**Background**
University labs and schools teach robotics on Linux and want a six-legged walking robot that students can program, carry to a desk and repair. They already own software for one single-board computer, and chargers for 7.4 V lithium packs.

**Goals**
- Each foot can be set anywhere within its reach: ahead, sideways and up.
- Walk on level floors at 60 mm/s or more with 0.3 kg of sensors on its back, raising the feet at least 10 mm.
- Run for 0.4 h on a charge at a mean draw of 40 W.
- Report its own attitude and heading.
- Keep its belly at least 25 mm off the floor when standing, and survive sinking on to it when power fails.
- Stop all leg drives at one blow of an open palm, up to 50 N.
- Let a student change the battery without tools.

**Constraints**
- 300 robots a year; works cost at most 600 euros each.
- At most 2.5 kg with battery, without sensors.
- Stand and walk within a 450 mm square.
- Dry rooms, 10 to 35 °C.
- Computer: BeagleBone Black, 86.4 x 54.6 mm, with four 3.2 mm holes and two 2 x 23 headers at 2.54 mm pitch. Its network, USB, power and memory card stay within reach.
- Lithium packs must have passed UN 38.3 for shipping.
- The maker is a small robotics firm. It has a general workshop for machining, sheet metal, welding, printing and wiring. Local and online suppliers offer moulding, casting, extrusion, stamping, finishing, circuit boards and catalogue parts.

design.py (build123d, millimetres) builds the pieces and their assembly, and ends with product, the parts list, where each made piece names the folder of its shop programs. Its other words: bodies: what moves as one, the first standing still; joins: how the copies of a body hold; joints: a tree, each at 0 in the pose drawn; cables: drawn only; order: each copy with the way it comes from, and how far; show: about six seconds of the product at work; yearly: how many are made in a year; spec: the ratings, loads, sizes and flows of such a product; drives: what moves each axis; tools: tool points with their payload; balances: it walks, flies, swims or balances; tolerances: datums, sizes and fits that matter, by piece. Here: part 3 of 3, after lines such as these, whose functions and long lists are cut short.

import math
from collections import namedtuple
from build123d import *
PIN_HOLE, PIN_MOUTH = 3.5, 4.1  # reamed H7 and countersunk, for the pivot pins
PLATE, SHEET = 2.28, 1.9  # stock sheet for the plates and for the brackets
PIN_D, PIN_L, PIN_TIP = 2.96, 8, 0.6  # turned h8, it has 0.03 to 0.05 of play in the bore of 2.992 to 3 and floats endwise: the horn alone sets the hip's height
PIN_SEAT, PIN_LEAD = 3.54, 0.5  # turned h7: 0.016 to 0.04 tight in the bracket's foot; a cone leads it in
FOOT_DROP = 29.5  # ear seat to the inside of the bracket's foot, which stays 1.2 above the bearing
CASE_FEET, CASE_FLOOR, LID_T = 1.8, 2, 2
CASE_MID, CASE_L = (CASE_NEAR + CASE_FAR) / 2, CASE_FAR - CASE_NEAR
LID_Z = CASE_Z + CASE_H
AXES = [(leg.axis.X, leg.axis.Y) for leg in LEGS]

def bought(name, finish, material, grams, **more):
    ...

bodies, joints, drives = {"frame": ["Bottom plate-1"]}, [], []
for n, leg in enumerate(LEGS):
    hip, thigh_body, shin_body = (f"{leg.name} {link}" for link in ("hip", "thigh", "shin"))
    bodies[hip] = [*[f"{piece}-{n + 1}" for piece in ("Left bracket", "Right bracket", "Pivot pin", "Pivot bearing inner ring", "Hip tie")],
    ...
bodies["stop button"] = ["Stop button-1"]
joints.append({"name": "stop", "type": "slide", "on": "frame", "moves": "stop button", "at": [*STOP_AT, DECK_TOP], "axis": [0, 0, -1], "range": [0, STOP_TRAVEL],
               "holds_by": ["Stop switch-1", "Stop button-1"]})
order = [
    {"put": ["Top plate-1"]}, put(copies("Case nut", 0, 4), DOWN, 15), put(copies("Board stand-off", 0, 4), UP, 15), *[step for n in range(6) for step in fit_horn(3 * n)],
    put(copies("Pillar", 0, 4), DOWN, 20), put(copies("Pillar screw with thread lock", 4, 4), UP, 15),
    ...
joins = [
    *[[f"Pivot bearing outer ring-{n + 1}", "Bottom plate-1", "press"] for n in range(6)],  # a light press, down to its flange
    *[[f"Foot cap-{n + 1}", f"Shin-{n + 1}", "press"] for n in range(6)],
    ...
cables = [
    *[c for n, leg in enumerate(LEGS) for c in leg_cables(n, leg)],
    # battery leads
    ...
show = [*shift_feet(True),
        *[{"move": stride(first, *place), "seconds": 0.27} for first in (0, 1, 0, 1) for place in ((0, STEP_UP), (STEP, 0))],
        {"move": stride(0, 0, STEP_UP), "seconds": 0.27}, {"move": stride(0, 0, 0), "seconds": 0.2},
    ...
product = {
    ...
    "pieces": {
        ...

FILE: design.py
        "Balance plug": bought("JST XH plug XHP-3", "white plastic", "PA6", 0.3),
        **{f"{name} tape": bought("double-sided foam tape", "dark grey foam", "foam", 0.3) for name in ("Fuse", "Computer regulator")},
        "Alarm pad": bought("double-sided foam tape", "dark grey foam", "foam", 0.3),
        **{f"{name} pad": bought("self-adhesive hook-and-loop pad", "black fabric", "fabric", 0.5) for name in ("Hub", "Strap")},
    },
    "bodies": bodies,
    "joins": joins,
    "joints": joints,
    "drives": drives,
    "tools": [{"on": "Computer lid-1", "at": [0, CASE_MID, LID_Z + LID_T], "payload_kg": 0.3}],
    "balances": True,  # it walks, and sinks on to its belly without power
    "cables": cables,
    "order": order,
    "show": show,
    "tolerances": {
        "Pivot pin": {"features": [{"at": [PIN_D / 2, 0, PIN_L - 2], "size": "h8", "ra": 0.8}, {"at": [PIN_SEAT / 2, 0, SHEET / 2], "size": "h7"}]},
        **{f"{hand} bracket": {"features": [{"at": [PIN_HOLE / 2, 0, -FOOT_DROP - SHEET / 2], "size": "H7"}]} for hand in ("Left", "Right")},
        **{plate: {"datums": [[0, 0, face], *[[x, y, PLATE / 2] for x, y in (AXES[0], AXES[-1])]],
                   "features": [{"at": [x, y, PLATE / 2], "size": size, "position": 0.1} for x, y in AXES]}
           for plate, face, size in (("Top plate", 0, "H7"), ("Bottom plate", PLATE, [-0.005, 0.003]))},  # up to 0.015 tight on a bearing's outer ring
    },
    "spec": {"grams": 2270, "volts": 7.4, "watts": 40, "run_hours": 0.4},
}
